**Exchangeable gas and exhaust head for an atmospheric pressure CVD belt furnace**

**Why**
- Chip plants lay silicon dioxide on 200 mm wafers. They need spare heads, so that a clogged one can be swapped and cleaned off the machine.

**Job**
- Lay TEOS vapour and ozone on wafers at 520 °C passing below; draw off spent gas on both sides.
- Until they leave the gas outlets, vapour and ozone must not meet, nor touch rubber or plastic.
- Gas outlets: at least 200 mm long, flow even within 4%, at most 25 mm above the wafer.
- 100 hours between cleanings. Stripped within an hour with hand tools; parts facing the wafer are etched in dilute hydrofluoric acid.

**Fit**
- Chamber rim: opening 134 × 324 mm, outside 178 × 370 mm, M6 threads at 163 × 244 mm, own seal. Wafers pass 212 mm below it; clear them by 2 mm when hot.
- Room above the rim: 310 mm high, 270 × 500 mm in plan.
- All connections face the front: two KF50 exhausts (ISO 2861); vapour, ozone, nitrogen and two purge nitrogen supplies on 1/4 inch male face seals; water in and out on female ones.

**Loads**
- 25 L/min process gas, 20 L/min purge.
- Water: 2 L/min, tempered, 4 bar. It must hold the gas-carrying parts at 60 to 80 °C against 400 W. Surfaces near the wafer reach 400 °C.
- At most 25 kg. Lifted by a handle with M6 screws; allow 400 N.
- Stands on a bench without dropping powder.

**Business**
- 100 a year. Works cost €8,000, with little money for tooling.
- We are a process equipment maker with machining, sheet metal, tube work, welding, furnace brazing and cleaning. Suppliers offer castings, forgings, mouldings, spark erosion, grinding, sintered parts, printing, coatings and vacuum fittings.

# The design

## What the wafer and the rim settle

Heights count from the bench on which the head stands. The rim face is at 209.5 mm, so the wafer passes at −2.5. The housing's lowest edge is at 1.5, which leaves 4 mm cold. If all 208 mm of wall reached 400 °C it would grow 208 × 17e-6 × 380 = 1.3 mm, leaving 2.7 mm.

The gas outlets sit at 20 mm, 22.5 mm above the wafer. They are 230 mm long, 15 mm past the wafer at each end.

The main conflict is heat. The vapour needs about 70 °C, while the surfaces round it reach 400 °C. I therefore put a cooled injector in an open well, with an exhaust passage on each side and separate hot shields below.

## Options weighed

| Question | Chosen | Rejected, and why |
|---|---|---|
| Gas body | One solid with five slots | Bolted plates: four partition joints, each 230 mm long, to seal |
| Evening the flow | Drilled tube in each bore | Gas straight into the bore: the slot's 0.8 × 230 = 184 mm² exceeds the bore's 68 mm², so the flow would vary along it |
| Housing | Welded 2 mm sheet | Casting with 5 mm walls: 0.33 m² × 3 mm more × 7.9 = 7.8 kg, 27.7 kg in all. Milling from solid: a 68 kg billet, which the cost aim rules out |
| Shield fixing | Hung, free to slide | Bolted fast: 190 GPa × 17e-6 × 330 K = 1,070 MPa if fully held, far past yield |
| Exhaust hood | Slopes at 55°, 88 mm high | Slopes at 75°: 230 mm high, 422 mm above the rim |

## Keeping vapour and ozone apart

Vapour leaves in the middle, nitrogen on either side, ozone outside. Without the nitrogen, the reactants would meet at neighbouring lips and build powder there.

The slots are 0.8 mm wide at 2 mm pitch, in a 12 mm nose that passes through the well's floor. Each has its own 9.3 mm bore. Solid steel parts the gases, so the block has no inner seals. Its ends are closed by brazed caps. Gas joints on the block that must open use nickel-plated metal C-rings, because ozone attacks silver.

## An even sheet from an end feed

A closed 6 mm tube runs down each bore with 1.65 mm of gap all round. Its fifty 0.4 mm holes face away from the slot, so the gas spreads round the tube before it drains. The holes total 6.3 mm² against a 20 mm² tube bore. Entry dynamic pressure is then (6.3/20)² = 10% of that in the holes, or about 3.6% of their pressure drop at a discharge factor of 0.6. That is about 2% in flow, an estimate still to be tested.

A manifold on the front cap splits ozone and nitrogen into equal branches.

## Cool injector, hot shields

Water runs along one side of the block, crosses in the front cap and returns. The rise is 400 W / (0.033 kg/s × 4,190) = 2.9 K. The passages lie 5 mm above the seat, directly over the long sides of the O-ring that parts process space from well.

The shields grow 252 × 17e-6 × 330 = 1.4 mm against the cool floor. They hang on four shoulder screws in open forks, with 1 mm of travel at each end. The screws' silver plating meets ozone too, and must be replaced before release.

## Keeping powder off

Four nitrogen plenums face the gas stream. Their screens are 0.3 mm foil with staggered 0.3 × 14 mm slots. Sintered plates would also work, but foil is cheap enough to replace at cleaning. Each plenum is fed from both ends. Push-on hoses couple the risers to the purge tubes, so the shield comes off without undoing welded pipework.

## Exhaust and housing

Spent gas rises through two throats about 10 mm wide and 252 mm long. Floor plates shut the passages beyond the shield's ends, so suction acts on the throats. Hoods gather the gas into 50 mm elbows that face forward. Three 0.8 mm slits in each side wall let the hot lower edge grow.

## Pieces, materials and processes

| Pieces | Material | Process, and what it asks |
|---|---|---|
| Walls, hoods, floor and deck plates, tray | 304 sheet | Laser, brake, TIG: one thickness per part, torch access |
| Base plate, flange, lugs | 304 plate | Laser, then drill or mill: the injector's seat is cut before welding |
| Elbows | 304 tube | Mandrel bend at 1.5 diameters |
| Injector block | 304L | Mill, gun drill, stress relieve, wire cut: slots run right through |
| End caps | 304L | Mill: flat braze lands |
| Shield ends | 304L | Laser, mill, drill |
| Shield backs, screens | 304, 0.8 and 0.3 mm | Laser and fold, or roll |
| Manifold, metering tubes | 316L | Mill and braze; drill stock tube |
| Gas, water and purge lines | 316L | CNC bend, weld: one radius, straights between bends |
| Conduits, risers, headers | 316L | Saw and drill stock tube |
| Port flanges, plugs | 316L | Laser and mill; turn |
| Bushings | PTFE | Turn, drill |

KF50 flanges, face-seal glands and nuts, C-rings, O-ring, hoses, sleeves, screws and dust caps are bought. None of our own pieces needs a mould.

## Order of assembly

1. Weld the water plugs, braze the caps to the block, finish the seal faces and pressure test.
2. Weld the housing round the finished base plate; add hoods, elbows and lugs; face the flange parallel to the injector's seat.
3. Press the plugged metering tubes into the manifold and lower the set into the block, which stands on its rear cap. Fit the lines.
4. Lay in the O-ring, lower the injector into the well and screw it down from below.
5. Hang the shield, then fit bushings, hoses and purge tubes.
6. Leak test, cap the inlets and stand the head in its tray, whose corners have been TIG welded and tested with water.

## Check against the brief

| Target | Verdict |
|---|---|
| Outlets 200 mm long | Met: 230 mm |
| At most 25 mm above the wafer | Met: 22.5 mm |
| 2 mm hot clearance | Met: 2.7 mm |
| Flow even within 4% | To be tested |
| No polymer on the reactants before the outlets | Met: steel and metal seals only |
| Reactants apart | To be tested: the braze at the slots' ends must seal between neighbours |
| Gas parts at 60 to 80 °C | To be tested, once the nose's share of the 400 W is worked out: each 100 W entering at its tip takes 100 × 0.0125 / (15 × 0.00184) = 45 K, past the 20 K allowed |
| Water: 2 L/min at 4 bar | To be tested; hoop stress in the lines is 0.4 × 4.4 / 1.6 = 1.1 MPa |
| 310 mm high, 270 × 500 mm in plan | Height met: 280 mm. In plan 241 × 451 mm fits by size, but reaches 136 mm right and 266 mm forward of the rim's middle: ask the buyer where the room lies |
| Rim and connections | Met: 131 × 320 mm in the 134 × 324 mm opening, flange 178 × 370 mm, slots at 163 × 244 mm; all connections face the front |
| 25 kg | Met: 19.9 kg |
| 400 N lift | To be tested: 200 N / (18 × 8 mm²) = 1.4 MPa in each lug, but the welds need a proof load |
| 25 L/min process gas, 20 L/min purge | To be tested |
| 100 hours between cleanings; one-hour strip; etching in dilute acid | To be tested |
| No powder on the bench | Not yet met. The tray catches what falls within its edge. Folding alone would leave a 3 mm notch and a 0.2 mm seam at each corner, through which fine powder runs out, so all four are TIG welded shut. That leaves no opening below the tray's 12 mm high edge; each tray is tested with water before release. But the side walls' slits reach 120 mm above that edge, only 2 mm inside it: they need covers, which aren't in the model yet |
| €8,000 | Not costed, nor is work for 100 a year planned; both are due before release. Sheet housing, bought fittings and no moulds serve it |

Weak spots still open:
- In the front cap only 1.65 mm of steel parts the water from the ozone tubes' holes, and the water also crosses a braze seam. Hence the pressure test before assembly.
- The webs between slots are 1.2 mm thick and about 30 mm tall at most; slot width must be checked after brazing.
- Screens have 1.5 mm of end play, which 350 K over their frame uses up; measure that difference.
- The PTFE bushings and FKM hoses depend on a deck temperature that must be measured; above about 200 °C the hoses need another material.
- The purge headers cross the well, so eight hoses come off before the injector can be lifted out; the one-hour strip must include them.

design.py (build123d, millimetres) builds the pieces and their assembly, and ends with product, the parts list, where each made piece names the folder of its shop programs. Its other words: bodies: what moves as one, the first standing still; joins: how the copies of a body hold; joints: a tree, each at 0 in the pose drawn; loose: taken away before the rest moves; flexible: thin and springy; stops: copies that meet at the end of a range; order: each copy with the way it comes from, and how far; show: about six seconds of the product at work; slack: loose by nature, but captive; part_of: the larger machine; in_place: wound, tied or threaded where it sits; yearly: how many are made in a year; spec: the ratings, loads, sizes and flows of such a product. Part 1 of 2:

FILE: design.py
"""Injector and vent assembly of an 8 inch APCVD belt furnace, standing in its tray."""
from math import cos, radians, sin, tan

from build123d import *


# Stock
SHEET, PLATE, WELD_PLAY = 2, 6, 0.15
LINE_D, LINE_WALL = 6, 0.8  # process gas and water: metric stock for 1/4 inch tube
PURGE_D, PURGE_WALL = 4.76, 0.7  # 3/16 inch tube: shield nitrogen
PURGE_SOCKET = 4.85
BEND_R = 12.7
M4, M4_PITCH, M4_CORE, M4_CLEAR, M4_SINK = 4, 0.7, 3.3, 4.5, 9
M6, M6_CORE = 6, 5
TAP_DEPTH, CORE_SPARE = 9, 1.5  # the core hole runs on under the tap

# Vent housing: a well between two exhaust passages
HALF_W, HALF_L, WELL = 63.5, 158, 34
TRAY_T, TRAY_H, TRAY_GAP = 1.5, 12, 2
TRAY_X, TRAY_Y = HALF_W + TRAY_GAP, HALF_L + TRAY_GAP
SKIRT, RIM = TRAY_T, 216  # lower and upper edge of the walls
VENT_IN, VENT_OUT, VENT_END = WELL + SHEET, HALF_W - SHEET, HALF_L - SHEET
SLIT_W, SLIT_H, SLIT_PITCH = 0.8, 130, 110  # let the hot skirt grow
FLANGE_W, FLANGE_L, FLANGE_R, FLANGE_Z = 178, 370, 3, 209
MOUNT_SLOT, MOUNT_PITCH, MOUNT_CHAMFER = (15, 6.6), (163, 244), 1  # M6 into the chamber's rim
SKIM, FLANGE_COLLAR = 0.5, 2  # the injector's seat is faced before welding, the flange's underside after
BASE_Z, BASE_T, SEAT = 25, 8, (66, 292, 16)  # floor of the well
NOSE_PLAY, NOSE_SLOT_R, NOSE_LEAD = 0.5, 1, 2
RING_LINE, RING_CORD, GROOVE_W, GROOVE_DEPTH = (52, 250, 12), 3, 4, 2.3  # O-ring round nose and screws, squeezed 23%
FLOOR_TAB = 8

# Hoods, elbows and lugs
HOOD_TOP, HOOD_CROWN, HOOD_SLOPE, HOOD_LEAN = 304, 30, 55, 22
FOOT_Z, CROWN_Z = RIM + SHEET / 2 * cos(radians(HOOD_SLOPE)), HOOD_TOP - SHEET / 2
HOOD_FOOT = HOOD_CROWN + (CROWN_Z - FOOT_Z) / tan(radians(HOOD_SLOPE))
HOOD_LINE = [(-HOOD_FOOT, FOOT_Z), (-HOOD_CROWN, CROWN_Z), (HOOD_CROWN, CROWN_Z), (HOOD_FOOT, FOOT_Z)]
HOOD_RUN = (CROWN_Z - FOOT_Z) / sin(radians(HOOD_SLOPE)) - 1.5 * SHEET * tan(radians(HOOD_SLOPE / 2))
SIDE_Z = RIM + SHEET * sin(radians(HOOD_LEAN))
FOOT_W = VENT_OUT - VENT_IN - (SIDE_Z - RIM) * tan(radians(HOOD_LEAN))
CROWN_W = FOOT_W + HOOD_RUN * sin(radians(HOOD_SLOPE)) * tan(radians(HOOD_LEAN))
LUG_W, LUG_H, LUG_T, LUG_R, LUG_HOLE_Z = 24, 47, 8, 3, 35
ELBOW_D, ELBOW_WALL, ELBOW_R = 50, 2, 75  # metric stock for 2 inch tube
ELBOW_X, OUTLET_Y, OUTLET_Z = WELL + LUG_T + ELBOW_D / 2, -116, 452
ELBOW_BORE = ELBOW_D - 2 * ELBOW_WALL
KF_D, KF_RIM, KF_BACK, KF_RECESS, KF_DEPTH = 75, 3, 15, 52.2, 2.5  # KF50 flange, ISO 2861
KF_HUB, KF_L, KF_SOCKET, KF_SEAT = 55, 10, 50.2, 5
KF_CONE = KF_RIM + (KF_D - KF_HUB) / 2 * tan(radians(KF_BACK))
ELBOW_PATH = [(0, 0, HOOD_TOP), (0, 0, OUTLET_Z), (0, OUTLET_Y + KF_SEAT, OUTLET_Z)]

# Injector, with places as (across, above its seat)
BLOCK_W, BLOCK_L, BLOCK_H, NOSE_W, NOSE_H, CAP_T, CAP_NOSE = 64, 230, 60, 12, 12.5, 14, 4
NOSE_SLOT = (NOSE_W + 2 * NOSE_PLAY, BLOCK_L + 2 * (CAP_NOSE + NOSE_PLAY))
BLOCK_Z = BASE_Z + BASE_T - SKIM
BLOCK_TOP, CAP_Y = BLOCK_Z + BLOCK_H, BLOCK_L / 2 + CAP_T
BORE_D, BORE_X, OZONE_Z, NITROGEN_Z, PRECURSOR_Z = 9.3, 9, 12, 25, 34
BORES = [(-BORE_X, OZONE_Z), (-BORE_X, NITROGEN_Z), (0, PRECURSOR_Z), (BORE_X, NITROGEN_Z), (BORE_X, OZONE_Z)]
SLOT_W, SLOT_PITCH = 0.8, 2
PASSAGE_D, GAS_PITCH, GALLERY_Z = 4.4, 11.5, 45
GALLERIES = [(k * GAS_PITCH, GALLERY_Z) for k in (-1, 0, 1)]
WATER_X, WATER_Y, WATER_Z = 26, 98, 5
WATERWAYS = [(-WATER_X, WATER_Z), (WATER_X, WATER_Z)]
DOWELS, DOWEL_D, DOWEL_L, DOWEL_DEPTH = [(-24, 23), (24, 23)], 3, 8, 6
DOWEL_TIGHT, DOWEL_SLIP = 2.97, 3.2
BLOCK_SCREWS = [(x, y) for x in (-18, 18) for y in (-105, -35, 35, 105)]
LIFT_HOLES, LIFT_DEPTH = [(0, 0), (0, 60)], 12  # M6 for two rods that lift the injector out of the well
TUBE_HOLE, TUBE_POCKET, TUBE_FUNNEL, TUBE_ENTRY = 6.3, 10.5, 9.5, 4
TUBE_END, TUBE_SOCKET, TUBE_SEAT, SOCKET_MOUTH = 5.93, 5.9, 10, 6.5  # end ground to h6, pressed into a socket reamed to H7
SOCKET_CORE, SOCKET_DEPTH = TUBE_SOCKET - 0.2, TUBE_SEAT + 0.5
METER_Y, METER_L, METER_WALL, METER_BORE = -CAP_Y - TUBE_SEAT, TUBE_SEAT + CAP_T + BLOCK_L + TUBE_ENTRY, 0.5, 5.05
METER_HOLE, METER_PITCH, METER_COUNT = 0.4, 4.5, 50  # the holes add up to a third of the bore, and so blow evenly
PLUG_D, PLUG_L, PLUG_HEAD_L, PLUG_LEAD, PLUG_TIP = 4.95, 4, 1, 4, 2
WATER_PLUG_D, WATER_PLUG_L, WATER_PLUG_SEAT = 5, 3.5, 5.1
WATER_PLUGS = [Pos(s * BLOCK_W / 2, WATER_Z, CAP_T / 2) * Rot(Y=s * 90) for s in (1, -1)]
SEAL_D, SEAL_BORE, SEAL_H, SEAL_SEAT = 9.5, 7.1, 1, 9.6  # C-ring, squeezed from 1.2 until the faces meet; drawn solid
MANIFOLD_T, MANIFOLD_H, PORT_HOLE, CHANNEL_W, CHANNEL_DEPTH, CAP_THREAD = 16, 58, 4, 3, 5, 10
MANIFOLD_SCREWS = [(x, z) for x in (-25, 25) for z in (13, 33, 53)]
CHANNELS = [  # ozone and nitrogen fork into branches of equal length
    [GALLERIES[0], (-16, 40.5), (-16, 18.5), (0, 18.5), (0, OZONE_Z)], [BORES[0], BORES[4]],
    [GALLERIES[1], (-7, 38), (-7, 32), (0, NITROGEN_Z)], [BORES[1], BORES[3]],
    [GALLERIES[2], BORES[2]],
]
PORT_W, PORT_L, PORT_T, PORT_STUB, PORT_SCREW = 12, 32, 5.9, 6, 10

# Line ends: 1/4 inch face seal, thread 9/16-18
FS_THREAD, FS_PITCH, FS_BORE, FS_BEAD, FS_HEAD, FS_HEAD_L, FS_NECK = 14.29, 1.411, 4.6, 7.85, 12.2, 4.8, 8.35
GLAND_L, SHORT_GLAND_L, SOCKET_GLAND_L, GLAND_SOCKET = 28, 19, 43, 5
KNURL_COUNT, KNURL_W, KNURL_L = 30, 0.4, 3
MALE_AF, MALE_HEX, MALE_END = 15.88, 15.7, 23
MALE_TRAVEL = (208, 85, 1, 35, 43)  # each inlet's nut slides back as far as a bend, the jacket or the next line
FEMALE_AF, FEMALE_L, FEMALE_MOUTH, FEMALE_BACK = 19.05, 20.6, 12.7, 19
NUT_BORE, NUT_SEAT = FS_NECK + 0.4, FS_HEAD_L + 0.05
DUST_D, DUST_L, DUST_FLOOR, DUST_RIBS, DUST_RIB_L = 17, 16, 1, 6, 13

# Gas lines as (x, y of the drop, height of the bend, fall and swing in degrees, reach to the bead)
OZONE, NITROGEN, PRECURSOR = (-GAS_PITCH, 0, 274, 1, 5, 240), (0, -55, 277, 7, 3, 211), (GAS_PITCH, -19, 287, 6, 0, 213)
GAS_LINES = [OZONE, NITROGEN, PRECURSOR]
PORTS = [(x, y, GALLERY_Z) for x, y, *_ in GAS_LINES] + [(x, WATER_Y, z) for x, z in WATERWAYS]
PORT_SCREWS = [(x, y + s * PORT_SCREW) for x, y, _ in PORTS for s in (-1, 1)]
LINE_Z = BLOCK_TOP + PORT_T + PORT_STUB
WATER_END_X, WATER_END_Y, WATER_END_Z, WATER_OUT_Y, WATER_TURN_Y = 75, -236, 226, -181, -191
SUPPLY_Z, RETURN_Y, RETURN_Z, RETURN_FALL = 251, 59, 294, 6
JOG_Z = (175, 215)
JACKET_D, JACKET_TIP, JACKET_TAPER = 19, 15, 12  # insulates the vapour between the host's heated line and the block, tempered to 70 C
SLEEVE_D, SLEEVE_Z, SLEEVE_END = 9.5, 225, -50

# Shields: four nitrogen plenums between two end plates, given by their sheets' middle lines
RISER_Y, RISER_INSET, SHIELD_END_T, SHIELD_Z, SHIELD_TOP, SHIELD_PLAY = 134, 8, 12, 2.5, 47, 1
SHIELD_L = 2 * (RISER_Y - RISER_INSET)
GROWTH = 1.5  # end play of screens, vent backs and conduits, for 350 K over the injector backs
FLOAT_L = SHIELD_L - GROWTH
BACK_T, SCREEN_T, HEM_L = 0.8, 0.3, 3.5
ON_BACK = (BACK_T + SCREEN_T) / 2
INJECTOR_X, INJECTOR_Z = 48, 15.5
INJECTOR_BACK = [(11, INJECTOR_Z), (7.5, INJECTOR_Z), (7.5, 24), (37.5, 24), (37.5, 45), (INJECTOR_X, 45), (INJECTOR_X, 40.5)]
INJECTOR_SCREEN = [(8.7, INJECTOR_Z + ON_BACK), (INJECTOR_X - ON_BACK, 18.2), (INJECTOR_X - ON_BACK, 43.8)]
VENT_LIP, VENT_X, VENT_Z, VENT_TOP = 32.5, 60, 4.5, 32
VENT_BACK = [(VENT_LIP, VENT_Z), (VENT_X, VENT_Z), (VENT_X, VENT_TOP)]
VENT_SCREEN = [(VENT_LIP, VENT_Z + ON_BACK), (VENT_X - ON_BACK, VENT_Z + ON_BACK), (VENT_X - ON_BACK, VENT_TOP)]
INJECTOR_SCREEN_R, VENT_SCREEN_R = 20, 23
TONGUE_X, TONGUE_W, TONGUE_L, MORTISE_W, MORTISE_DEPTH = 41, 16, 4, 1.5, 4.5
MORTISES = [(s * TONGUE_X, VENT_Z + (MORTISE_W - BACK_T) / 2) for s in (-1, 1)]
PORE_W, PORE_L, PORE_PITCH, PORE_STEP, PORE_COUNT, SCREEN_MARGIN = 0.3, 14, 1.5, 16, 15, 3
BUSH_X, RISER_PITCH = (VENT_IN + VENT_OUT) / 2, 10
INNER_X, OUTER_X = BUSH_X - RISER_PITCH / 2, BUSH_X + RISER_PITCH / 2
CONDUITS = [(s * x, z) for x, z in ((INNER_X, 34), (OUTER_X, 8.5)) for s in (-1, 1)]
CONDUIT_SEAT, CONDUIT_FEED, CONDUIT_HOLE, CONDUIT_PITCH, CONDUIT_COUNT = 5.5, 3.3, 0.8, 12, 20
CONDUIT_L = FLOAT_L + 2 * CONDUIT_SEAT
RISER_ENTRY, RISER_FEED, RISER_L = 8, 4, 222
SHOULDER_D, SHOULDER_L, SHOULDER_HEAD, SHOULDER_THREAD, SHOULDER_TAP = 6, 10, 10, 4, 5.2
SHIELD_SCREW_X, HANG_Z, HANG_PLAY = 20, BASE_Z - SHOULDER_L, 0.5
FORK_W, HEAD_ROOM, FORK_INSET = 6.6, 11, 7.3  # each end may grow 0.7 toward its screws
FLOOR_Y, FLOOR_Z = SHIELD_L / 2 + SHIELD_END_T, SHIELD_TOP + HANG_PLAY
FLOOR_MID = (FLOOR_Y + VENT_END) / 2
SHIELD_SCREWS = [(s * SHIELD_SCREW_X, y) for y in (-RISER_Y, RISER_Y) for s in (-1, 1)]

# Purge tubes above the flange: hoses couple the arches to the shield's risers
DECK_Y, DECK_HOLE = 88, 18
BUSH_D, BUSH_FOOT, BUSH_H, BUSH_RIM = 26, 20, 8, 2
BUSH_SPIGOT, BUSH_SPIGOT_L, BUSH_LIP, BUSH_BORE = 18.1, 4, 4.7, 5.5  # tight in the deck, with a lip on each riser
HOSE_Z, HOSE_L, HOSE_BORE, ARCH_FOOT = 251, 52, 4.5, 295  # stretched 6% over 8 of the arch and 10 of the riser
INNER_Z, OUTER_Z = 316, 323
TEE_HOLE, TEE_TRIM = 3, 1.2  # a coped branch ends this far from the other tube's axis
PURGE_JOG, PURGE_CROSS, PURGE_X, PURGE_END, PURGE_DROP_Y, PURGE_DROP_Z = 25, -60, 127, -215, -150, 270
PURGE_TUBE_END = PURGE_END + SOCKET_GLAND_L - GLAND_SOCKET
TIE_W, TIE_T, TIE_TAIL, TIE_Y, TIE_ALONG = 4, 0.5, 8, 20, 50

# Socket screws M4
HEAD_D, HEAD_H, KEY, SMALL_KEY, SHORT_SCREW, SUNK_SCREW, LONG_SCREW = 7, 4, 3, 2.5, 12, 14, 25

ON_BASE = (Align.CENTER, Align.MIN)
UP = (Align.CENTER, Align.CENTER, Align.MIN)
DOWN = (Align.CENTER, Align.CENTER, Align.MAX)


def gas_end(line):
    """The place of a gas line's bead, with z back along the tube."""
    x, y, z, fall, swing, reach = line
    return Pos(x, y, z) * Rot(Z=-swing) * Rot(X=fall - 90) * Pos(Z=-reach)


def gas_path(line, short=GLAND_L):
    """Corners of a gas line, which ends `short` before its bead."""
    x, y, z = line[:3]
    return [(x, y, LINE_Z), (x, y, z), tuple((gas_end(line) * Pos(Z=short)).position)]


def on_return(y):
    return WATER_X, y, RETURN_Z - (RETURN_Y - y) * tan(radians(RETURN_FALL))


def water_end(side):
    return [(side * WATER_END_X, y, WATER_END_Z) for y in (WATER_TURN_Y, WATER_END_Y + SHORT_GLAND_L)]


def purge_start(z):
    return [(TEE_TRIM, 0, z), (PURGE_JOG, 0, z), (PURGE_JOG, PURGE_CROSS, z), (PURGE_X, PURGE_CROSS, z)]


def arch_path(x, z):
    return [(-x, 0, ARCH_FOOT), (-x, 0, z), (x, 0, z), (x, 0, ARCH_FOOT)]


SUPPLY_PATH = [(-WATER_X, WATER_Y, LINE_Z), (-WATER_X, WATER_Y, SUPPLY_Z), (-WATER_X, WATER_OUT_Y, SUPPLY_Z), *water_end(-1)]
RETURN_PATH = [(WATER_X, WATER_Y, LINE_Z), (WATER_X, WATER_Y, JOG_Z[0]), (WATER_X, RETURN_Y, JOG_Z[1]),
               on_return(RETURN_Y), on_return(WATER_OUT_Y), *water_end(1)]
VENT_PURGE_PATH = [*purge_start(OUTER_Z), (PURGE_X, PURGE_TUBE_END, OUTER_Z)]
INJECTOR_PURGE_PATH = [*purge_start(INNER_Z), (PURGE_X, PURGE_DROP_Y, INNER_Z),
                       (PURGE_X, PURGE_DROP_Y, PURGE_DROP_Z), (PURGE_X, PURGE_TUBE_END, PURGE_DROP_Z)]


def tube(path, d, wall, radius=BEND_R):
    with BuildPart() as bent:
        with BuildLine() as middle:
            FilletPolyline(*path, radius=radius)
        with BuildSketch(Plane(path[0], z_dir=Vector(path[1]) - Vector(path[0]))):
            Circle(d / 2)
            Circle(d / 2 - wall, mode=Mode.SUBTRACT)
        sweep(path=middle.wire())
    return bent.part


def straight_tube(d, wall, start, length):
    """A tube along y."""
    with BuildPart() as cut:
        with BuildSketch(Plane.XZ.offset(-start)):
            Circle(d / 2)
            Circle(d / 2 - wall, mode=Mode.SUBTRACT)
        extrude(amount=-length)
    return cut.part


def folded(line, thickness, radius, length, plane=Plane.XZ):
    """A sheet bent along a middle line, with that inside radius."""
    with BuildPart() as sheet:
        with BuildSketch(plane):
            with BuildLine():
                FilletPolyline(*line, radius=radius + thickness / 2)
            trace(line_width=thickness)
        extrude(amount=length / 2, both=True)
    return sheet.part


def drilled(d, depth, point=140):
    """The room of a blind hole, down from z = 0."""
    with BuildPart() as hole:
        with BuildSketch(Plane.XZ):
            Polygon((0, 0), (0, -depth - d / 2 / tan(radians(point / 2))), (d / 2, -depth), (d / 2, 0), align=None)
        revolve(axis=Axis.Z)
    return hole.part


def tapped(d, core, depth, point=140):
    """The room of a blind thread, down from z = 0."""
    with BuildPart() as hole:
        add(drilled(core, depth + CORE_SPARE, point))
        Cylinder(d / 2, depth, align=DOWN)
    return hole.part


# Vent weldment

def make_side_wall():
    with BuildPart() as wall:
        with BuildSketch():
            Rectangle(2 * HALF_L, RIM - SKIRT, align=ON_BASE)
            with GridLocations(SLIT_PITCH, 0, 3, 1):
                SlotOverall(2 * SLIT_H, SLIT_W, rotation=90, mode=Mode.SUBTRACT)
        extrude(amount=SHEET)
    return wall.part


def make_end_wall():
    with BuildPart() as wall:
        with BuildSketch():
            Rectangle(2 * VENT_OUT, RIM - SKIRT, align=ON_BASE)
        extrude(amount=SHEET)
    return wall.part


def hood_outside(z):
    """Half the hood's length at a height, over its outer faces."""
    return HOOD_CROWN + (CROWN_Z - z) / tan(radians(HOOD_SLOPE)) + SHEET / 2 / sin(radians(HOOD_SLOPE))


def make_vent_wall():
    """Parts the well from an exhaust passage, and rises as the hood's inner face."""
    half = [(VENT_END, BASE_Z), (VENT_END, RIM), (hood_outside(RIM), RIM), (hood_outside(HOOD_TOP), HOOD_TOP)]
    with BuildPart() as wall:
        with BuildSketch():
            Polygon(*half, *[(-y, z) for y, z in reversed(half)], align=None)
            with Locations((0, FLOOR_Z)), GridLocations(2 * FLOOR_MID, 0, 2, 1):
                Rectangle(FLOOR_TAB + WELD_PLAY, SHEET + WELD_PLAY, align=ON_BASE, mode=Mode.SUBTRACT)
        extrude(amount=SHEET)
    return wall.part


def make_floor_plate():
    """Shuts an exhaust passage beyond the shield's end; its tab sits in the vent wall."""
    with BuildPart() as floor:
        with BuildSketch():
            Rectangle(VENT_OUT - VENT_IN - WELD_PLAY, VENT_END - FLOOR_Y, align=(Align.MIN, Align.CENTER))
            Rectangle(2 * SHEET, FLOOR_TAB)
        extrude(amount=SHEET)
    return floor.part


def ring_outline(out):
    """Width, length and corner radius, so far outside the O-ring's middle line."""
    width, length, radius = RING_LINE
    return width + 2 * out, length + 2 * out, radius + out


def ring_band(width):
    with BuildSketch() as band:
        RectangleRounded(*ring_outline(width / 2))
        RectangleRounded(*ring_outline(-width / 2), mode=Mode.SUBTRACT)
    return band.sketch


def make_base_plate():
    seat = Plane.XY.offset(BASE_T - SKIM)
    with BuildPart() as plate:
        with BuildSketch():
            Rectangle(2 * WELL, 2 * VENT_END)
            RectangleRounded(*NOSE_SLOT, NOSE_SLOT_R, mode=Mode.SUBTRACT)
        extrude(amount=BASE_T)
        chamfer(plate.faces().sort_by(Axis.Z)[-1].inner_wires()[0].edges(), NOSE_LEAD + SKIM)  # leads the nose in
        with BuildSketch(seat):
            RectangleRounded(*SEAT)
        extrude(amount=SKIM, mode=Mode.SUBTRACT)
        with BuildSketch(seat):
            add(ring_band(GROOVE_W))
        extrude(amount=-GROOVE_DEPTH, mode=Mode.SUBTRACT)
        with Locations(Rot(X=180)), Locations(*BLOCK_SCREWS):
            CounterSinkHole(M4_CLEAR / 2, M4_SINK / 2, counter_sink_angle=90)
        with Locations(Rot(X=180)), Locations(*SHIELD_SCREWS):
            add(tapped(M4, M4_CORE, SHOULDER_TAP, 180), mode=Mode.SUBTRACT)  # blind, since they lie outside the O-ring
    return plate.part


def make_mounting_flange():
    with BuildPart() as flange:
        with BuildSketch():
            RectangleRounded(FLANGE_W, FLANGE_L, FLANGE_R)
            Rectangle(2 * (HALF_W + WELD_PLAY), 2 * (HALF_L + WELD_PLAY), mode=Mode.SUBTRACT)
            with GridLocations(*MOUNT_PITCH, 2, 2):
                SlotOverall(*MOUNT_SLOT, rotation=90, mode=Mode.SUBTRACT)
        extrude(amount=PLATE)
        slots = flange.faces().sort_by(Axis.Z)[-1].inner_wires().sort_by(SortBy.LENGTH)[:-1]
        chamfer(slots.edges(), MOUNT_CHAMFER)
        with BuildSketch():
            Rectangle(FLANGE_W, FLANGE_L)
            Rectangle(2 * (HALF_W + FLANGE_COLLAR), 2 * (HALF_L + FLANGE_COLLAR), mode=Mode.SUBTRACT)
        extrude(amount=SKIM, mode=Mode.SUBTRACT)
    return flange.part


def make_deck_plate():
    """Closes an exhaust passage beside the hood; the origin is in the bushing's hole."""
    with BuildPart() as deck:
        with BuildSketch():
            with Locations((0, DECK_Y - RISER_Y)):
                Rectangle(VENT_OUT - VENT_IN - 2 * WELD_PLAY, VENT_END - DECK_Y, align=ON_BASE)
            Circle(DECK_HOLE / 2, mode=Mode.SUBTRACT)
        extrude(amount=SHEET)
    return deck.part


def make_hood():
    """Crown and both slopes, folded from one strip that narrows toward its feet."""
    slope = Plane(Pos(0, -HOOD_FOOT, FOOT_Z) * Rot(X=HOOD_SLOPE))
    with BuildPart() as hood:
        add(folded(HOOD_LINE, SHEET, SHEET, CROWN_W, Plane.YZ.offset(CROWN_W / 2)))
        with BuildSketch(slope):
            Polygon((FOOT_W, 0), (CROWN_W, 0), (CROWN_W, HOOD_RUN), align=None)
        taper = extrude(amount=SHEET, both=True, mode=Mode.SUBTRACT)
        mirror(taper, Plane.XZ, mode=Mode.SUBTRACT)
        with Locations((ELBOW_X - VENT_IN, 0, HOOD_TOP)):
            Hole(ELBOW_BORE / 2, SHEET)
    return hood.part


def make_hood_side():
    foot, crown, high = hood_outside(SIDE_Z), hood_outside(HOOD_TOP), (HOOD_TOP - SIDE_Z) / cos(radians(HOOD_LEAN))
    with BuildPart() as side:
        with BuildSketch():
            Polygon((-foot, 0), (foot, 0), (crown, high), (-crown, high), align=None)
        extrude(amount=SHEET)
    return side.part


def make_elbow():
    return tube(ELBOW_PATH, ELBOW_D, ELBOW_WALL, ELBOW_R)


def make_lifting_lug():
    with BuildPart() as lug:
        with BuildSketch() as outline:
            Rectangle(LUG_W, LUG_H, align=ON_BASE)
            fillet(outline.vertices().group_by(Axis.Y)[-1], LUG_R)
        extrude(amount=LUG_T)
        with Locations((0, LUG_HOLE_Z)):
            Hole(M6 / 2)  # M6: a lifting handle is screwed between the two lugs
    return lug.part


def tray_form(out):
    """The tray's inside, or its outside when grown by the sheet; its floor lies on z = 0."""
    with BuildPart() as form:
        Box(2 * (TRAY_X + out), 2 * (TRAY_Y + out), TRAY_H, align=UP)
        fillet(form.edges().group_by(Axis.Z)[0], TRAY_T + out)
    return form.part


def make_tray():
    """Folded from one sheet; TIG welds close its four corners, so that no powder runs out."""
    with BuildPart() as tray:
        add(tray_form(TRAY_T))
        with Locations((0, 0, TRAY_T)):
            add(tray_form(0), mode=Mode.SUBTRACT)
    return tray.part


# Injector

def injector_section():
    with BuildSketch() as section:
        Rectangle(BLOCK_W, BLOCK_H, align=ON_BASE)
        Rectangle(NOSE_W, 2 * NOSE_H)
    return section.sketch


def slot_lines():
    """Each gas slot but the middle one leaves its bore at 45 degrees, and all run down through the nose."""
    for k, (x, z) in enumerate(BORES, -2):
        lip = k * SLOT_PITCH
        knee = [(lip, z - abs(x - lip))] if k else []
        yield [(x, z), *knee, (lip, -NOSE_H - 1)]


def grooves(lines, width):
    with BuildSketch() as pattern:
        for line in lines:
            for a, b in zip(line, line[1:]):
                SlotCenterPoint((Vector(a) + Vector(b)) / 2, b, width)
    return pattern.sketch


def make_injector_block():
    front = Plane.XZ.offset(BLOCK_L / 2).location
    with BuildPart() as block:
        with BuildSketch(front):
            add(injector_section())
            add(grooves(slot_lines(), SLOT_W), mode=Mode.SUBTRACT)
            with Locations(*BORES):
                Circle(BORE_D / 2, mode=Mode.SUBTRACT)
        extrude(amount=-BLOCK_L)
        for x, y, z in PORTS:  # each port drops into a passage that runs to the front cap
            with Locations(front), Locations((x, z)):
                add(drilled(PASSAGE_D, BLOCK_L / 2 + y + PASSAGE_D), mode=Mode.SUBTRACT)
            with Locations((x, y, BLOCK_H)):
                add(drilled(PORT_HOLE, BLOCK_H - z), mode=Mode.SUBTRACT)
                Hole(SEAL_SEAT / 2, SEAL_H)
        with Locations(*[Pos(x, y, BLOCK_H) for x, y in PORT_SCREWS], *[Pos(x, y) * Rot(X=180) for x, y in BLOCK_SCREWS]):
            add(tapped(M4, M4_CORE, TAP_DEPTH), mode=Mode.SUBTRACT)
        with Locations(Pos(Z=BLOCK_H)), Locations(*LIFT_HOLES):
            add(tapped(M6, M6_CORE, LIFT_DEPTH), mode=Mode.SUBTRACT)
        with Locations(front, Rot(Z=180) * front), Locations(*DOWELS):
            add(drilled(DOWEL_TIGHT, DOWEL_DEPTH), mode=Mode.SUBTRACT)
    return block.part


def cap_blank():
    """An end cap's brazed face lies on z = 0; beyond its short nose it sits on the base plate and its O-ring."""
    with BuildPart() as cap:
        extrude(injector_section(), amount=CAP_NOSE)
        chamfer(cap.edges().group_by(Axis.Y)[0].sort_by(Axis.Z)[-1], NOSE_LEAD)
        Box(BLOCK_W, BLOCK_H, CAP_T, align=(*ON_BASE, Align.MIN))
        with Locations(Rot(Y=180)), Locations(*DOWELS):
            add(drilled(DOWEL_SLIP, DOWEL_DEPTH), mode=Mode.SUBTRACT)
    return cap.part


def make_front_cap():
    with BuildPart() as cap:
        add(cap_blank())
        for places, d in ((BORES, TUBE_HOLE), (GALLERIES, PASSAGE_D)):
            with Locations(Pos(Z=CAP_T)), Locations(*places):
                CounterBoreHole(d / 2, SEAL_SEAT / 2, SEAL_H)
        with Locations(Pos(Z=CAP_T)), Locations(*MANIFOLD_SCREWS):
            add(tapped(M4, M4_CORE, CAP_THREAD), mode=Mode.SUBTRACT)
        with Locations(Rot(Y=180)), Locations(*WATERWAYS):
            add(drilled(PORT_HOLE, CAP_T / 2), mode=Mode.SUBTRACT)
        with Locations(Pos(0, WATER_Z, CAP_T / 2) * Rot(Y=90)):
            Hole(PASSAGE_D / 2)  # the water crosses over here
        with Locations(*WATER_PLUGS):
            Hole(WATER_PLUG_SEAT / 2, WATER_PLUG_L)  # the plugs lie flush
    return cap.part


def make_rear_cap():
    with BuildPart() as cap:
        add(cap_blank())
        with Locations(Rot(Y=180)), Locations(*BORES):
            add(drilled(TUBE_HOLE, TUBE_POCKET), mode=Mode.SUBTRACT)  # centres a metering tube, and lets it grow
            Cone(0, TUBE_FUNNEL / 2, TUBE_FUNNEL / 2, align=DOWN, mode=Mode.SUBTRACT)
    return cap.part


def manifold_plate(thickness):
    with BuildPart() as plate:
        with Locations((0, BLOCK_H / 2)):
            Box(BLOCK_W, MANIFOLD_H, thickness, align=UP)
        with Locations(*MANIFOLD_SCREWS):
            Hole(M4_CLEAR / 2)
    return plate.part


def make_manifold():
    """Turns the three galleries into the five metering tubes; its seal face lies on z = 0."""
    with BuildPart() as manifold:
        add(manifold_plate(MANIFOLD_T))
        with BuildSketch(Plane.XY.offset(MANIFOLD_T)):
            add(grooves(CHANNELS, CHANNEL_W))
        extrude(amount=-CHANNEL_DEPTH, mode=Mode.SUBTRACT)
        with Locations(*BORES, *GALLERIES):
            Hole(PORT_HOLE / 2)
        with Locations(Rot(Y=180)), Locations(*BORES):
            Hole(SOCKET_CORE / 2, SOCKET_DEPTH)
            CounterSinkHole(TUBE_SOCKET / 2, SOCKET_MOUTH / 2, TUBE_SEAT, 90)
    return manifold.part


def make_manifold_cover():
    return manifold_plate(SHEET)


def make_metering_tube():
    with BuildPart() as meter:
        add(straight_tube(LINE_D, (LINE_D - METER_BORE) / 2, METER_Y, METER_L))
        add(straight_tube(LINE_D, (LINE_D - TUBE_END) / 2, METER_Y, TUBE_SEAT), mode=Mode.SUBTRACT)
        with GridLocations(0, METER_PITCH, 1, METER_COUNT):
            Cylinder(METER_HOLE / 2, LINE_D, align=UP, mode=Mode.SUBTRACT)  # away from the slot
    return meter.part


def make_plug():
    """Shuts a metering tube, and leads it into its pocket."""
    with BuildPart() as plug:
        Cylinder(PLUG_D / 2, PLUG_L, align=DOWN)
        Cylinder(LINE_D / 2, PLUG_HEAD_L, align=UP)
        with Locations((0, 0, PLUG_HEAD_L)):
            Cone(LINE_D / 2, PLUG_TIP / 2, PLUG_LEAD, align=UP)
    return plug.part


def make_water_plug():
    with BuildPart() as plug:
        Cylinder(WATER_PLUG_D / 2, WATER_PLUG_L, align=DOWN)
    return plug.part


def make_port_flange():
    with BuildPart() as flange:
        with BuildSketch():
            SlotOverall(PORT_L, PORT_W, rotation=90)
        extrude(amount=PORT_T)
        Cylinder(LINE_D / 2, PORT_T + PORT_STUB, align=UP)  # stub for a butt weld
        Hole(PASSAGE_D / 2)
        with GridLocations(0, 2 * PORT_SCREW, 1, 2):
            Hole(M4_CLEAR / 2)
    return flange.part


# Gas and water lines

def make_ozone_line():
    return tube(gas_path(OZONE), LINE_D, LINE_WALL)


def make_nitrogen_line():
    return tube(gas_path(NITROGEN), LINE_D, LINE_WALL)


def make_precursor_line():
    return tube(gas_path(PRECURSOR), LINE_D, LINE_WALL)


def make_water_supply_line():
    return tube(SUPPLY_PATH, LINE_D, LINE_WALL)


def make_water_return_line():
    return tube(RETURN_PATH, LINE_D, LINE_WALL)


# Shield

def make_shield_end():
    """Closes the four plenums, and leads each riser into its conduit; its inner face lies on z = 0."""
    with BuildPart() as end:
        with BuildSketch():
            with Locations((0, SHIELD_Z)):
                Rectangle(2 * (VENT_OUT - SHIELD_PLAY), SHIELD_TOP - SHIELD_Z, align=ON_BASE)
            with Locations((0, BASE_Z - HANG_PLAY)):
                Rectangle(2 * (VENT_IN + SHIELD_PLAY), SHIELD_TOP, align=ON_BASE, mode=Mode.SUBTRACT)
        extrude(amount=SHIELD_END_T)
        for x, z in CONDUITS:
            with Locations(Pos(x, z) * Rot(Y=180)):
                Hole(PURGE_SOCKET / 2, CONDUIT_SEAT)  # its floor stops the conduit short of the riser's feed
                add(drilled(CONDUIT_FEED, RISER_INSET), mode=Mode.SUBTRACT)
            with Locations(Pos(x, SHIELD_TOP, RISER_INSET) * Rot(X=-90)):
                add(drilled(PURGE_SOCKET, RISER_ENTRY, 118), mode=Mode.SUBTRACT)
                add(drilled(RISER_FEED, SHIELD_TOP - z, 118), mode=Mode.SUBTRACT)
        with BuildSketch():
            with Locations(*MORTISES):
                SlotCenterToCenter(TONGUE_W, MORTISE_W)
        extrude(amount=MORTISE_DEPTH, mode=Mode.SUBTRACT)
        for width, top in ((HEAD_ROOM, HANG_Z), (FORK_W, BASE_Z)):  # the screws' forks open away from the process
            with BuildSketch(Plane.XZ):
                for x in (-SHIELD_SCREW_X, SHIELD_SCREW_X):
                    SlotCenterPoint((x, SHIELD_END_T), (x, FORK_INSET), width)
            extrude(amount=-top, mode=Mode.SUBTRACT)
    return end.part


def make_injector_shield_back():
    """The two span the end plates as the shield's frame; lips along both edges hold the screen."""
    return folded(INJECTOR_BACK, BACK_T, BACK_T, SHIELD_L)


def make_vent_shield_back():
    """Hems along both edges hold the screen; its tongues lie in the end plates."""
    radius = 1.5 * BACK_T
    with BuildPart() as back:
        with BuildSketch(Plane.XZ):
            with BuildLine():
                FilletPolyline(*VENT_BACK, radius=radius)
                lower = JernArc(VENT_BACK[0], (-1, 0), radius, -180)
                PolarLine(lower @ 1, HEM_L, 0)
                upper = JernArc(VENT_BACK[-1], (0, 1), radius, 180)
                PolarLine(upper @ 1, HEM_L, -90)
            trace(line_width=BACK_T)
        extrude(amount=FLOAT_L / 2, both=True)
        with Locations((TONGUE_X, 0, VENT_Z)):
            Box(TONGUE_W, FLOAT_L + 2 * TONGUE_L, BACK_T)
    return back.part


def pore_rows(width):
    """Each row's place across the flat foil, and its stagger along it."""
    count = int((width - 2 * SCREEN_MARGIN) / PORE_PITCH) + 1
    return [(width / 2 + (k - (count - 1) / 2) * PORE_PITCH, (-1) ** k * PORE_STEP / 4) for k in range(count)]


def screen(line, radius):
    """Fine slots lie across the gas stream in staggered rows, so that no lane is left unpurged."""
    with BuildLine() as middle:
        FilletPolyline(*line, radius=radius + SCREEN_T / 2)
    path = Plane.XZ * middle.wire()
    rows = [Pos(Y=stagger) * Plane(path @ (at / path.length), x_dir=(0, 1, 0), z_dir=path % (at / path.length)).location
            for at, stagger in pore_rows(path.length)]
    with BuildPart() as sheet:
        add(folded(line, SCREEN_T, radius, FLOAT_L))
        with Locations(*rows), GridLocations(PORE_STEP, 0, PORE_COUNT, 1):
            Box(PORE_L, 2 * SCREEN_T, PORE_W, mode=Mode.SUBTRACT)
    return sheet.part


def make_injector_screen():
    return screen(INJECTOR_SCREEN, INJECTOR_SCREEN_R)


def make_vent_screen():
    return screen(VENT_SCREEN, VENT_SCREEN_R)


def make_conduit():
    """Fed from both ends; its jets strike the plenum's back, which spreads them."""
    with BuildPart() as conduit:
        add(straight_tube(PURGE_D, PURGE_WALL, -CONDUIT_L / 2, CONDUIT_L))
        with GridLocations(0, CONDUIT_PITCH, 1, CONDUIT_COUNT):
            Cylinder(CONDUIT_HOLE / 2, PURGE_D, align=UP, mode=Mode.SUBTRACT)
    return conduit.part


# Purge tubes

def make_riser():
    return straight_tube(PURGE_D, PURGE_WALL, 0, RISER_L)


def make_bushing():
    with BuildPart() as bushing:
        with BuildSketch(Plane.XZ):
            Polygon((0, -BUSH_SPIGOT_L), (BUSH_SPIGOT / 2, -BUSH_SPIGOT_L), (BUSH_SPIGOT / 2, 0), (BUSH_FOOT / 2, 0),
                    (BUSH_D / 2, BUSH_H - BUSH_RIM), (BUSH_D / 2, BUSH_H), (0, BUSH_H), align=None)
        revolve(axis=Axis.Z)
        with GridLocations(RISER_PITCH, 0, 2, 1), Locations(Pos(Z=-BUSH_SPIGOT_L) * Rot(X=180)):
            Hole(BUSH_LIP / 2)
            add(drilled(BUSH_BORE, BUSH_SPIGOT_L + BUSH_H - BUSH_RIM, 118), mode=Mode.SUBTRACT)
    return bushing.part


def arch(x, z):
    with BuildPart() as bow:
        add(tube(arch_path(x, z), PURGE_D, PURGE_WALL))
        with Locations(Pos(Z=z) * Rot(X=-90)):
            Cylinder(TEE_HOLE / 2, PURGE_D, align=UP, mode=Mode.SUBTRACT)
    return bow.part


def make_inner_arch():
    return arch(INNER_X, INNER_Z)


def make_outer_arch():
    return arch(OUTER_X, OUTER_Z)


def make_header():
    with BuildPart() as header:
        add(straight_tube(PURGE_D, PURGE_WALL, TEE_TRIM - RISER_Y, 2 * (RISER_Y - TEE_TRIM)))
        with Locations(Rot(Y=90)):
            Cylinder(TEE_HOLE / 2, PURGE_D, align=UP, mode=Mode.SUBTRACT)
            with GridLocations(0, 2 * RISER_Y, 1, 2):
                Hole(PURGE_D / 2)  # coped to the arches
    return header.part


def purge_line(path):
    with BuildPart() as line:
        add(tube(path, PURGE_D, PURGE_WALL))
        with Locations(Pos(Z=path[0][2]) * Rot(X=90)):
            Hole(PURGE_D / 2, PURGE_D)  # coped to the header
    return line.part


def make_injector_purge_line():
    return purge_line(INJECTOR_PURGE_PATH)


def make_vent_purge_line():
    return purge_line(VENT_PURGE_PATH)


# Bought parts

def make_clamp_flange():
    with BuildPart() as flange:
        with BuildSketch(Plane.XZ):
            Polygon((KF_RECESS / 2, 0), (KF_D / 2, 0), (KF_D / 2, KF_RIM), (KF_HUB / 2, KF_CONE), (KF_HUB / 2, KF_L),
                    (KF_SOCKET / 2, KF_L), (KF_SOCKET / 2, KF_SEAT), (ELBOW_BORE / 2, KF_SEAT),
                    (ELBOW_BORE / 2, KF_DEPTH), (KF_RECESS / 2, KF_DEPTH), align=None)
        revolve(axis=Axis.Z)
    return flange.part


def make_gland(length=GLAND_L, socket=0):
    """The bead lies on z = 0 and looks to -z."""
    with BuildPart() as gland:
        with BuildSketch(Plane.XZ):
            bore = PURGE_D / 2 - PURGE_WALL if socket else FS_BORE / 2
            Polygon((bore, 0.4), (FS_BEAD / 2 - 0.6, 0.4), (FS_BEAD / 2, 0), (FS_BEAD / 2 + 0.6, 0.4), (FS_HEAD / 2, 0.4),
                    (FS_HEAD / 2, FS_HEAD_L), (FS_NECK / 2, FS_HEAD_L), (FS_NECK / 2, 9), (LINE_D / 2, 10),
                    (LINE_D / 2, length), (bore, length), align=None)
        revolve(axis=Axis.Z)
        if socket:
            with Locations((0, 0, length)):
                Hole(PURGE_SOCKET / 2, socket)
    return gland.part


def make_water_gland():
    with BuildPart() as gland:
        add(make_gland(SHORT_GLAND_L))
        with Locations((0, 0, FS_HEAD_L)), PolarLocations(FS_HEAD / 2, KNURL_COUNT, 3):
            Box(KNURL_W, KNURL_W, KNURL_L, rotation=(0, 0, 45), align=DOWN, mode=Mode.SUBTRACT)  # straight knurl
    return gland.part


def hexagon(across_flats, start, length):
    with BuildPart() as body:
        with Locations((0, 0, start)):
            Cylinder(0.58 * across_flats, length, align=UP)
        chamfer(body.edges().filter_by(GeomType.CIRCLE), 0.07 * across_flats)
        with BuildSketch(Plane.XY.offset(start)):
            RegularPolygon(across_flats / 2, 6, major_radius=False)
        extrude(amount=length, mode=Mode.INTERSECT)
    return body.part


def make_male_nut():
    with BuildPart() as nut:
        add(hexagon(MALE_AF, MALE_HEX, MALE_END - MALE_HEX))
        with Locations((0, 0, NUT_SEAT)):
            Cylinder(FS_THREAD / 2, MALE_HEX - NUT_SEAT, align=UP)
        Hole(NUT_BORE / 2)
    return nut.part


def make_female_nut():
    with BuildPart() as nut:
        add(hexagon(FEMALE_AF, -FEMALE_MOUTH, FEMALE_L))
        with Locations((0, 0, NUT_SEAT)):
            Cylinder(FS_THREAD / 2, FEMALE_L, align=DOWN, mode=Mode.SUBTRACT)
        Hole(NUT_BORE / 2)
        with Locations(Rot(X=90)):
            Hole(0.8)  # leak test holes
    return nut.part


def make_dust_cap():
    with BuildPart() as cap:
        with Locations((0, 0, -DUST_FLOOR)):
            Cylinder(DUST_D / 2, DUST_L, align=UP)
        fillet(cap.edges().sort_by(Axis.Z)[0], DUST_FLOOR)
        Cylinder(FS_THREAD / 2, DUST_L, align=UP, mode=Mode.SUBTRACT)
        with Locations((0, 0, -DUST_FLOOR)):
            Hole(DUST_D / 4, 0.3)
        with Locations((0, 0, DUST_L - DUST_FLOOR)), PolarLocations(DUST_D / 2 - 0.3, DUST_RIBS):
            Cylinder(0.9, DUST_RIB_L, align=DOWN)  # grip ribs
    return cap.part


def make_metal_seal():
    with BuildPart() as seal:
        Cylinder(SEAL_D / 2, SEAL_H, align=DOWN)
        Hole(SEAL_BORE / 2)
    return seal.part


def make_block_seal():
    """The O-ring follows its groove, and is drawn unsqueezed."""
    with BuildPart() as seal:
        with BuildSketch(mode=Mode.PRIVATE) as middle:
            RectangleRounded(*RING_LINE)
        with BuildSketch(Plane.XZ), Locations((RING_LINE[0] / 2, 0)):
            Circle(RING_CORD / 2)
        sweep(path=middle.wire())
    return seal.part


def make_cap_screw(length):
    with BuildPart() as screw:
        Cylinder(HEAD_D / 2, HEAD_H, align=UP)
        Cylinder(M4 / 2, length, align=DOWN)
        with BuildSketch(Plane.XY.offset(HEAD_H)):
            RegularPolygon(KEY / 2, 6, major_radius=False)
        extrude(amount=-2.2, mode=Mode.SUBTRACT)
    return screw.part


def make_sunk_screw():
    with BuildPart() as screw:
        Cone(M4 / 2, M4_SINK / 2, (M4_SINK - M4) / 2, align=DOWN)
        Cylinder(M4 / 2, SUNK_SCREW, align=DOWN)
        with BuildSketch():
            RegularPolygon(SMALL_KEY / 2, 6, major_radius=False)
        extrude(amount=-1.8, mode=Mode.SUBTRACT)
    return screw.part


def make_shoulder_screw():
    with BuildPart() as screw:
        Cylinder(M4 / 2, SHOULDER_THREAD, align=DOWN)
        Cylinder(SHOULDER_D / 2, SHOULDER_L, align=UP)
        with Locations((0, 0, SHOULDER_L)):
            Cylinder(SHOULDER_HEAD / 2, HEAD_H, align=UP)
        with BuildSketch(Plane.XY.offset(SHOULDER_L + HEAD_H)):
            RegularPolygon(KEY / 2, 6, major_radius=False)
        extrude(amount=-2, mode=Mode.SUBTRACT)
    return screw.part


def make_dowel():
    with BuildPart() as dowel:
        Cylinder(DOWEL_D / 2, DOWEL_L, align=UP)
        chamfer(dowel.edges().filter_by(GeomType.CIRCLE), 0.3)
    return dowel.part


def make_hose():
    return straight_tube(SLEEVE_D, (SLEEVE_D - HOSE_BORE) / 2, 0, HOSE_L)


def make_precursor_jacket():
    """Covers the line from its port flange to its nut, where it tapers."""
    with BuildPart() as jacket:
        add(tube(gas_path(PRECURSOR, MALE_END + 1 + JACKET_TAPER), JACKET_D, (JACKET_D - LINE_D) / 2))
        with Locations(gas_end(PRECURSOR) * Pos(Z=MALE_END + 1)):
            Cone(JACKET_TIP / 2, JACKET_D / 2, JACKET_TAPER, align=UP)
            Hole(LINE_D / 2, JACKET_TAPER)
    return jacket.part


def make_return_sleeve():
    return tube([(WATER_X, RETURN_Y, SLEEVE_Z), on_return(RETURN_Y), on_return(SLEEVE_END)], SLEEVE_D, (SLEEVE_D - LINE_D) / 2)


def make_tie(d, other_d, other_at, tail):
    """A band round two tubes, with its twisted end on top of the first."""
    with BuildPart() as tie:
        with BuildSketch(mode=Mode.PRIVATE) as bundle:
            Circle(d / 2)
            with Locations(other_at):
                Circle(other_d / 2)
            make_hull()
        with BuildSketch(Plane.XZ):
            offset(bundle.sketch, TIE_T)
            Rectangle(4 * TIE_T, d / 2 + tail, align=ON_BASE)
            add(bundle.sketch, mode=Mode.SUBTRACT)
        extrude(amount=TIE_W / 2, both=True)
    return tie.part


def make_header_tie():
    return make_tie(PURGE_D, PURGE_D, (0, INNER_Z - OUTER_Z), TIE_TAIL)


def make_jacket_tie():
    beside = Plane(JACKET_TIE).to_local_coords(Vector(on_return(0)))
    return make_tie(JACKET_D, LINE_D, (beside.X, beside.Z), 3 * TIE_T)


# Places
HALF_TURNS = [Rot(Z=0), Rot(Z=180)]
CORNERS = [turn * Pos(s * BUSH_X, RISER_Y, RIM) for turn in HALF_TURNS for s in (-1, 1)]
RISERS = [(x, y) for x, _ in CONDUITS for y in (-RISER_Y, RISER_Y)]
FRONT = Pos(0, -BLOCK_L / 2, BLOCK_Z) * Rot(X=90)
GAS_ENDS = [gas_end(line) for line in GAS_LINES]
JACKET_TIE = Pos(PRECURSOR[:3]) * Rot(X=RETURN_FALL) * Pos(Y=-TIE_ALONG)
PURGE_ENDS = [Pos(PURGE_X, PURGE_END, z) * Rot(X=-90) for z in (PURGE_DROP_Z, OUTER_Z)]
WATER_ENDS = [Pos(s * WATER_END_X, WATER_END_Y, WATER_END_Z) * Rot(X=-90) for s in (-1, 1)]


def copies(piece, places):
    return [place * piece for place in places]


def pair(piece, place):
    """The piece, and its twin half a turn round."""
    return [turn * place * piece for turn in HALF_TURNS]

if __name__ == "__main__":
    sideways = Plane.YZ.location
    assembly = Compound(children=[
        Pos(Z=BASE_Z) * make_base_plate(),  # Base plate-1
        *pair(make_vent_wall(), Pos(X=WELL) * sideways),  # Vent wall
        *copies(make_floor_plate(), [turn * Pos(VENT_IN, s * FLOOR_MID, FLOOR_Z) for turn in HALF_TURNS for s in (-1, 1)]),  # Floor plate
        *pair(make_end_wall(), Pos(0, -VENT_END, SKIRT) * Rot(X=90)),  # End wall
        *pair(make_side_wall(), Pos(VENT_OUT, 0, SKIRT) * sideways),  # Side wall
        Pos(Z=FLANGE_Z) * make_mounting_flange(),  # Mounting flange-1
        *copies(make_deck_plate(), [corner * Pos(Z=-SHEET) for corner in CORNERS]),  # Deck plate
        *pair(make_hood(), Pos(X=VENT_IN)),  # Hood
        *pair(make_hood_side(), Pos(VENT_OUT, 0, SIDE_Z) * Rot(Y=HOOD_LEAN) * sideways),  # Hood side
        *copies(make_elbow(), [Pos(X=s * ELBOW_X) for s in (1, -1)]),  # Elbow
        *copies(make_clamp_flange(), [Pos(s * ELBOW_X, OUTLET_Y, OUTLET_Z) * Rot(X=-90) for s in (1, -1)]),  # Clamp flange
        *pair(make_lifting_lug(), Pos(WELL, 0, HOOD_TOP) * sideways),  # Lifting lug
        Pos(Z=BLOCK_Z - GROOVE_DEPTH / 2) * make_block_seal(),  # Block seal-1
        Pos(Z=BLOCK_Z) * make_injector_block(),  # Injector block-1
        FRONT * make_front_cap(),  # Front cap-1
        Rot(Z=180) * FRONT * make_rear_cap(),  # Rear cap-1
        *copies(make_dowel(), [turn * FRONT * Pos(x, z, -DOWEL_L / 2) for turn in HALF_TURNS for x, z in DOWELS]),  # Dowel
        FRONT * Pos(Z=CAP_T) * make_manifold(),  # Manifold-1
        FRONT * Pos(Z=CAP_T + MANIFOLD_T) * make_manifold_cover(),  # Manifold cover-1
        *copies(make_metering_tube(), [Pos(x, 0, BLOCK_Z + z) for x, z in BORES]),  # Metering tube
        *copies(make_plug(), [Pos(x, BLOCK_L / 2 + TUBE_ENTRY, BLOCK_Z + z) * Rot(X=-90) for x, z in BORES]),  # Plug
        *copies(make_water_plug(), [FRONT * place for place in WATER_PLUGS]),  # Water plug
        *copies(make_metal_seal(), [Pos(x, y, BLOCK_TOP) for x, y, _ in PORTS]),  # Metal seal
        *copies(make_metal_seal(), [FRONT * Pos(x, z, CAP_T) for x, z in BORES + GALLERIES]),  # Metal seal
        *copies(make_cap_screw(LONG_SCREW), [FRONT * Pos(x, z, CAP_T + MANIFOLD_T + SHEET) for x, z in MANIFOLD_SCREWS]),  # Manifold screw
        *copies(make_sunk_screw(), [Pos(x, y, BASE_Z) * Rot(X=180) for x, y in BLOCK_SCREWS]),  # Block screw
        *copies(make_port_flange(), [Pos(x, y, BLOCK_TOP) for x, y, _ in PORTS]),  # Port flange
        *copies(make_cap_screw(SHORT_SCREW), [Pos(x, y, BLOCK_TOP + PORT_T) for x, y in PORT_SCREWS]),  # Port screw
        Location() * make_ozone_line(),  # Ozone line-1
        Location() * make_nitrogen_line(),  # Nitrogen line-1
        Location() * make_precursor_line(),  # Precursor line-1
        Location() * make_water_supply_line(),  # Water supply line-1
        Location() * make_water_return_line(),  # Water return line-1
        Location() * make_precursor_jacket(),  # Precursor jacket-1
        Location() * make_return_sleeve(),  # Return sleeve-1
        *pair(make_shield_end(), Pos(Y=-SHIELD_L / 2) * Rot(X=90)),  # Shield end
        *copies(make_injector_shield_back(), HALF_TURNS),  # Injector shield back
        *copies(make_injector_screen(), HALF_TURNS),  # Injector screen
        *pair(make_vent_shield_back(), Pos(Y=-GROWTH / 2)),  # Vent shield back
        *copies(make_vent_screen(), HALF_TURNS),  # Vent screen
        *copies(make_conduit(), [Pos(x, -GROWTH / 2, z) * Rot(Y=aim) for (x, z), aim in zip(CONDUITS, (0, 0, -90, 90))]),  # Conduit
        *copies(make_riser(), [Pos(x, y, SHIELD_TOP - RISER_ENTRY) * Rot(X=90) for x, y in RISERS]),  # Riser
        *copies(make_shoulder_screw(), [Pos(x, y, BASE_Z) * Rot(X=180) for x, y in SHIELD_SCREWS]),  # Shield screw
        *copies(make_bushing(), CORNERS),  # Bushing
        *copies(make_hose(), [Pos(x, y, HOSE_Z) * Rot(X=90) for x, y in RISERS]),  # Hose
        *pair(make_inner_arch(), Pos(Y=-RISER_Y)),  # Inner arch
        *pair(make_outer_arch(), Pos(Y=-RISER_Y)),  # Outer arch
        *copies(make_header(), [Pos(Z=INNER_Z), Pos(Z=OUTER_Z)]),  # Header
        Location() * make_injector_purge_line(),  # Injector purge line-1
        Location() * make_vent_purge_line(),  # Vent purge line-1
        Pos(0, TIE_Y, OUTER_Z) * make_header_tie(),  # Header tie-1
        JACKET_TIE * make_jacket_tie(),  # Jacket tie-1
        *copies(make_gland(), GAS_ENDS),  # Gas gland
        *copies(make_male_nut(), GAS_ENDS),  # Gas nut
        *copies(make_gland(SOCKET_GLAND_L, GLAND_SOCKET), PURGE_ENDS),  # Purge gland
        *copies(make_male_nut(), PURGE_ENDS),  # Purge nut
        *copies(make_water_gland(), WATER_ENDS),  # Water gland
        *copies(make_female_nut(), [end * Pos(Z=FEMALE_BACK) * Rot(Z=-60) for end in WATER_ENDS]),  # Water nut
        *copies(make_dust_cap(), GAS_ENDS + PURGE_ENDS),  # Dust cap
        Location() * make_tray(),  # Tray-1
    ])


def made(material, finish, *names, **more):
    return {name: {"folder": name.lower().replace(" ", "_"), "material": material, "finish": finish, **more} for name in names}


def face_seal(name, bought, male):
    """A gland and its nut, sold as one unit."""
    unit = {"bought": bought, "material": "stainless steel 316", "finish": "stainless"}
    start, end = (NUT_SEAT, MALE_HEX) if male else (-FEMALE_MOUTH, -1)
    thread = {"male": male, "d": FS_THREAD, "pitch": FS_PITCH, "from": [0, 0, start], "to": [0, 0, end]}
    return {f"{name} gland": {**unit, "grams": 8}, f"{name} nut": {**unit, "grams": 18 if male else 25, "threads": [thread], "hosted": True}}


def each(name, last, first=1):
    return [f"{name}-{k}" for k in range(first, last + 1)]


def put(names, way, travel=30):
    return {"put": [names] if isinstance(names, str) else names, "from": way, "travel": travel}


def group(name, first, *steps):
    return {"group": name, "steps": [{"put": [first]}, *steps]}


def outward(end):
    return list(-end.z_axis.direction)


def mouth(end):
    return list((end * Pos(Z=2)).position)


ABOVE, BELOW, AHEAD, BEHIND, RIGHT, LEFT = [0, 0, 1], [0, 0, -1], [0, -1, 0], [0, 1, 0], [1, 0, 0], [-1, 0, 0]
SIDES, ENDS = [(1, RIGHT), (2, LEFT)], [(1, AHEAD), (2, BEHIND)]
LINES = list(zip(["Ozone line-1", "Nitrogen line-1", "Precursor line-1", "Water supply line-1", "Water return line-1"],
                 each("Port flange", 5), each("Gas gland", 3) + each("Water gland", 2),
                 each("Gas nut", 3) + each("Water nut", 2), GAS_ENDS + WATER_ENDS))
CIRCUITS = [(1, "Inner arch", "Injector purge line-1"), (2, "Outer arch", "Vent purge line-1")]
INLETS = list(zip(range(1, 6), each("Gas nut", 3) + each("Purge nut", 2), GAS_ENDS + PURGE_ENDS))
DECKS = [(1, 2, 2), (2, 1, 2), (3, 1, 1), (4, 2, 1)]  # deck plate, its side, its end
FLOORS = [(1, 1, 1), (2, 1, 2), (3, 2, 2), (4, 2, 1)]

product = {
    "name": "APCVD injector and vent assembly, 8 inch",
    "yearly": 100,
    "part_of": "APCVD belt furnace",
    "pieces": {
        **made("stainless steel 304", "stainless", "Base plate", "Vent wall", "Floor plate", "End wall", "Side wall",
               "Mounting flange", "Deck plate", "Hood", "Hood side", "Elbow", "Lifting lug", "Tray",
               "Injector shield back", "Vent shield back"),
        **made("stainless steel 304", "stainless", "Injector screen", "Vent screen", flexible=True),
        **made("stainless steel 304L", "stainless", "Injector block", "Front cap", "Rear cap", "Shield end"),
        **made("stainless steel 316L", "stainless", "Manifold", "Manifold cover", "Metering tube", "Plug", "Water plug", "Port flange",
               "Ozone line", "Nitrogen line", "Precursor line", "Water supply line", "Water return line", "Conduit",
               "Riser", "Inner arch", "Outer arch", "Header", "Injector purge line", "Vent purge line"),
        **made("PTFE", "white plastic", "Bushing"),
        **face_seal("Gas", "face seal gland and male nut 1/4, tube 6, 28 long", True),
        **face_seal("Purge", "face seal socket gland and male nut 1/4, tube 4.76, 43 long", True),
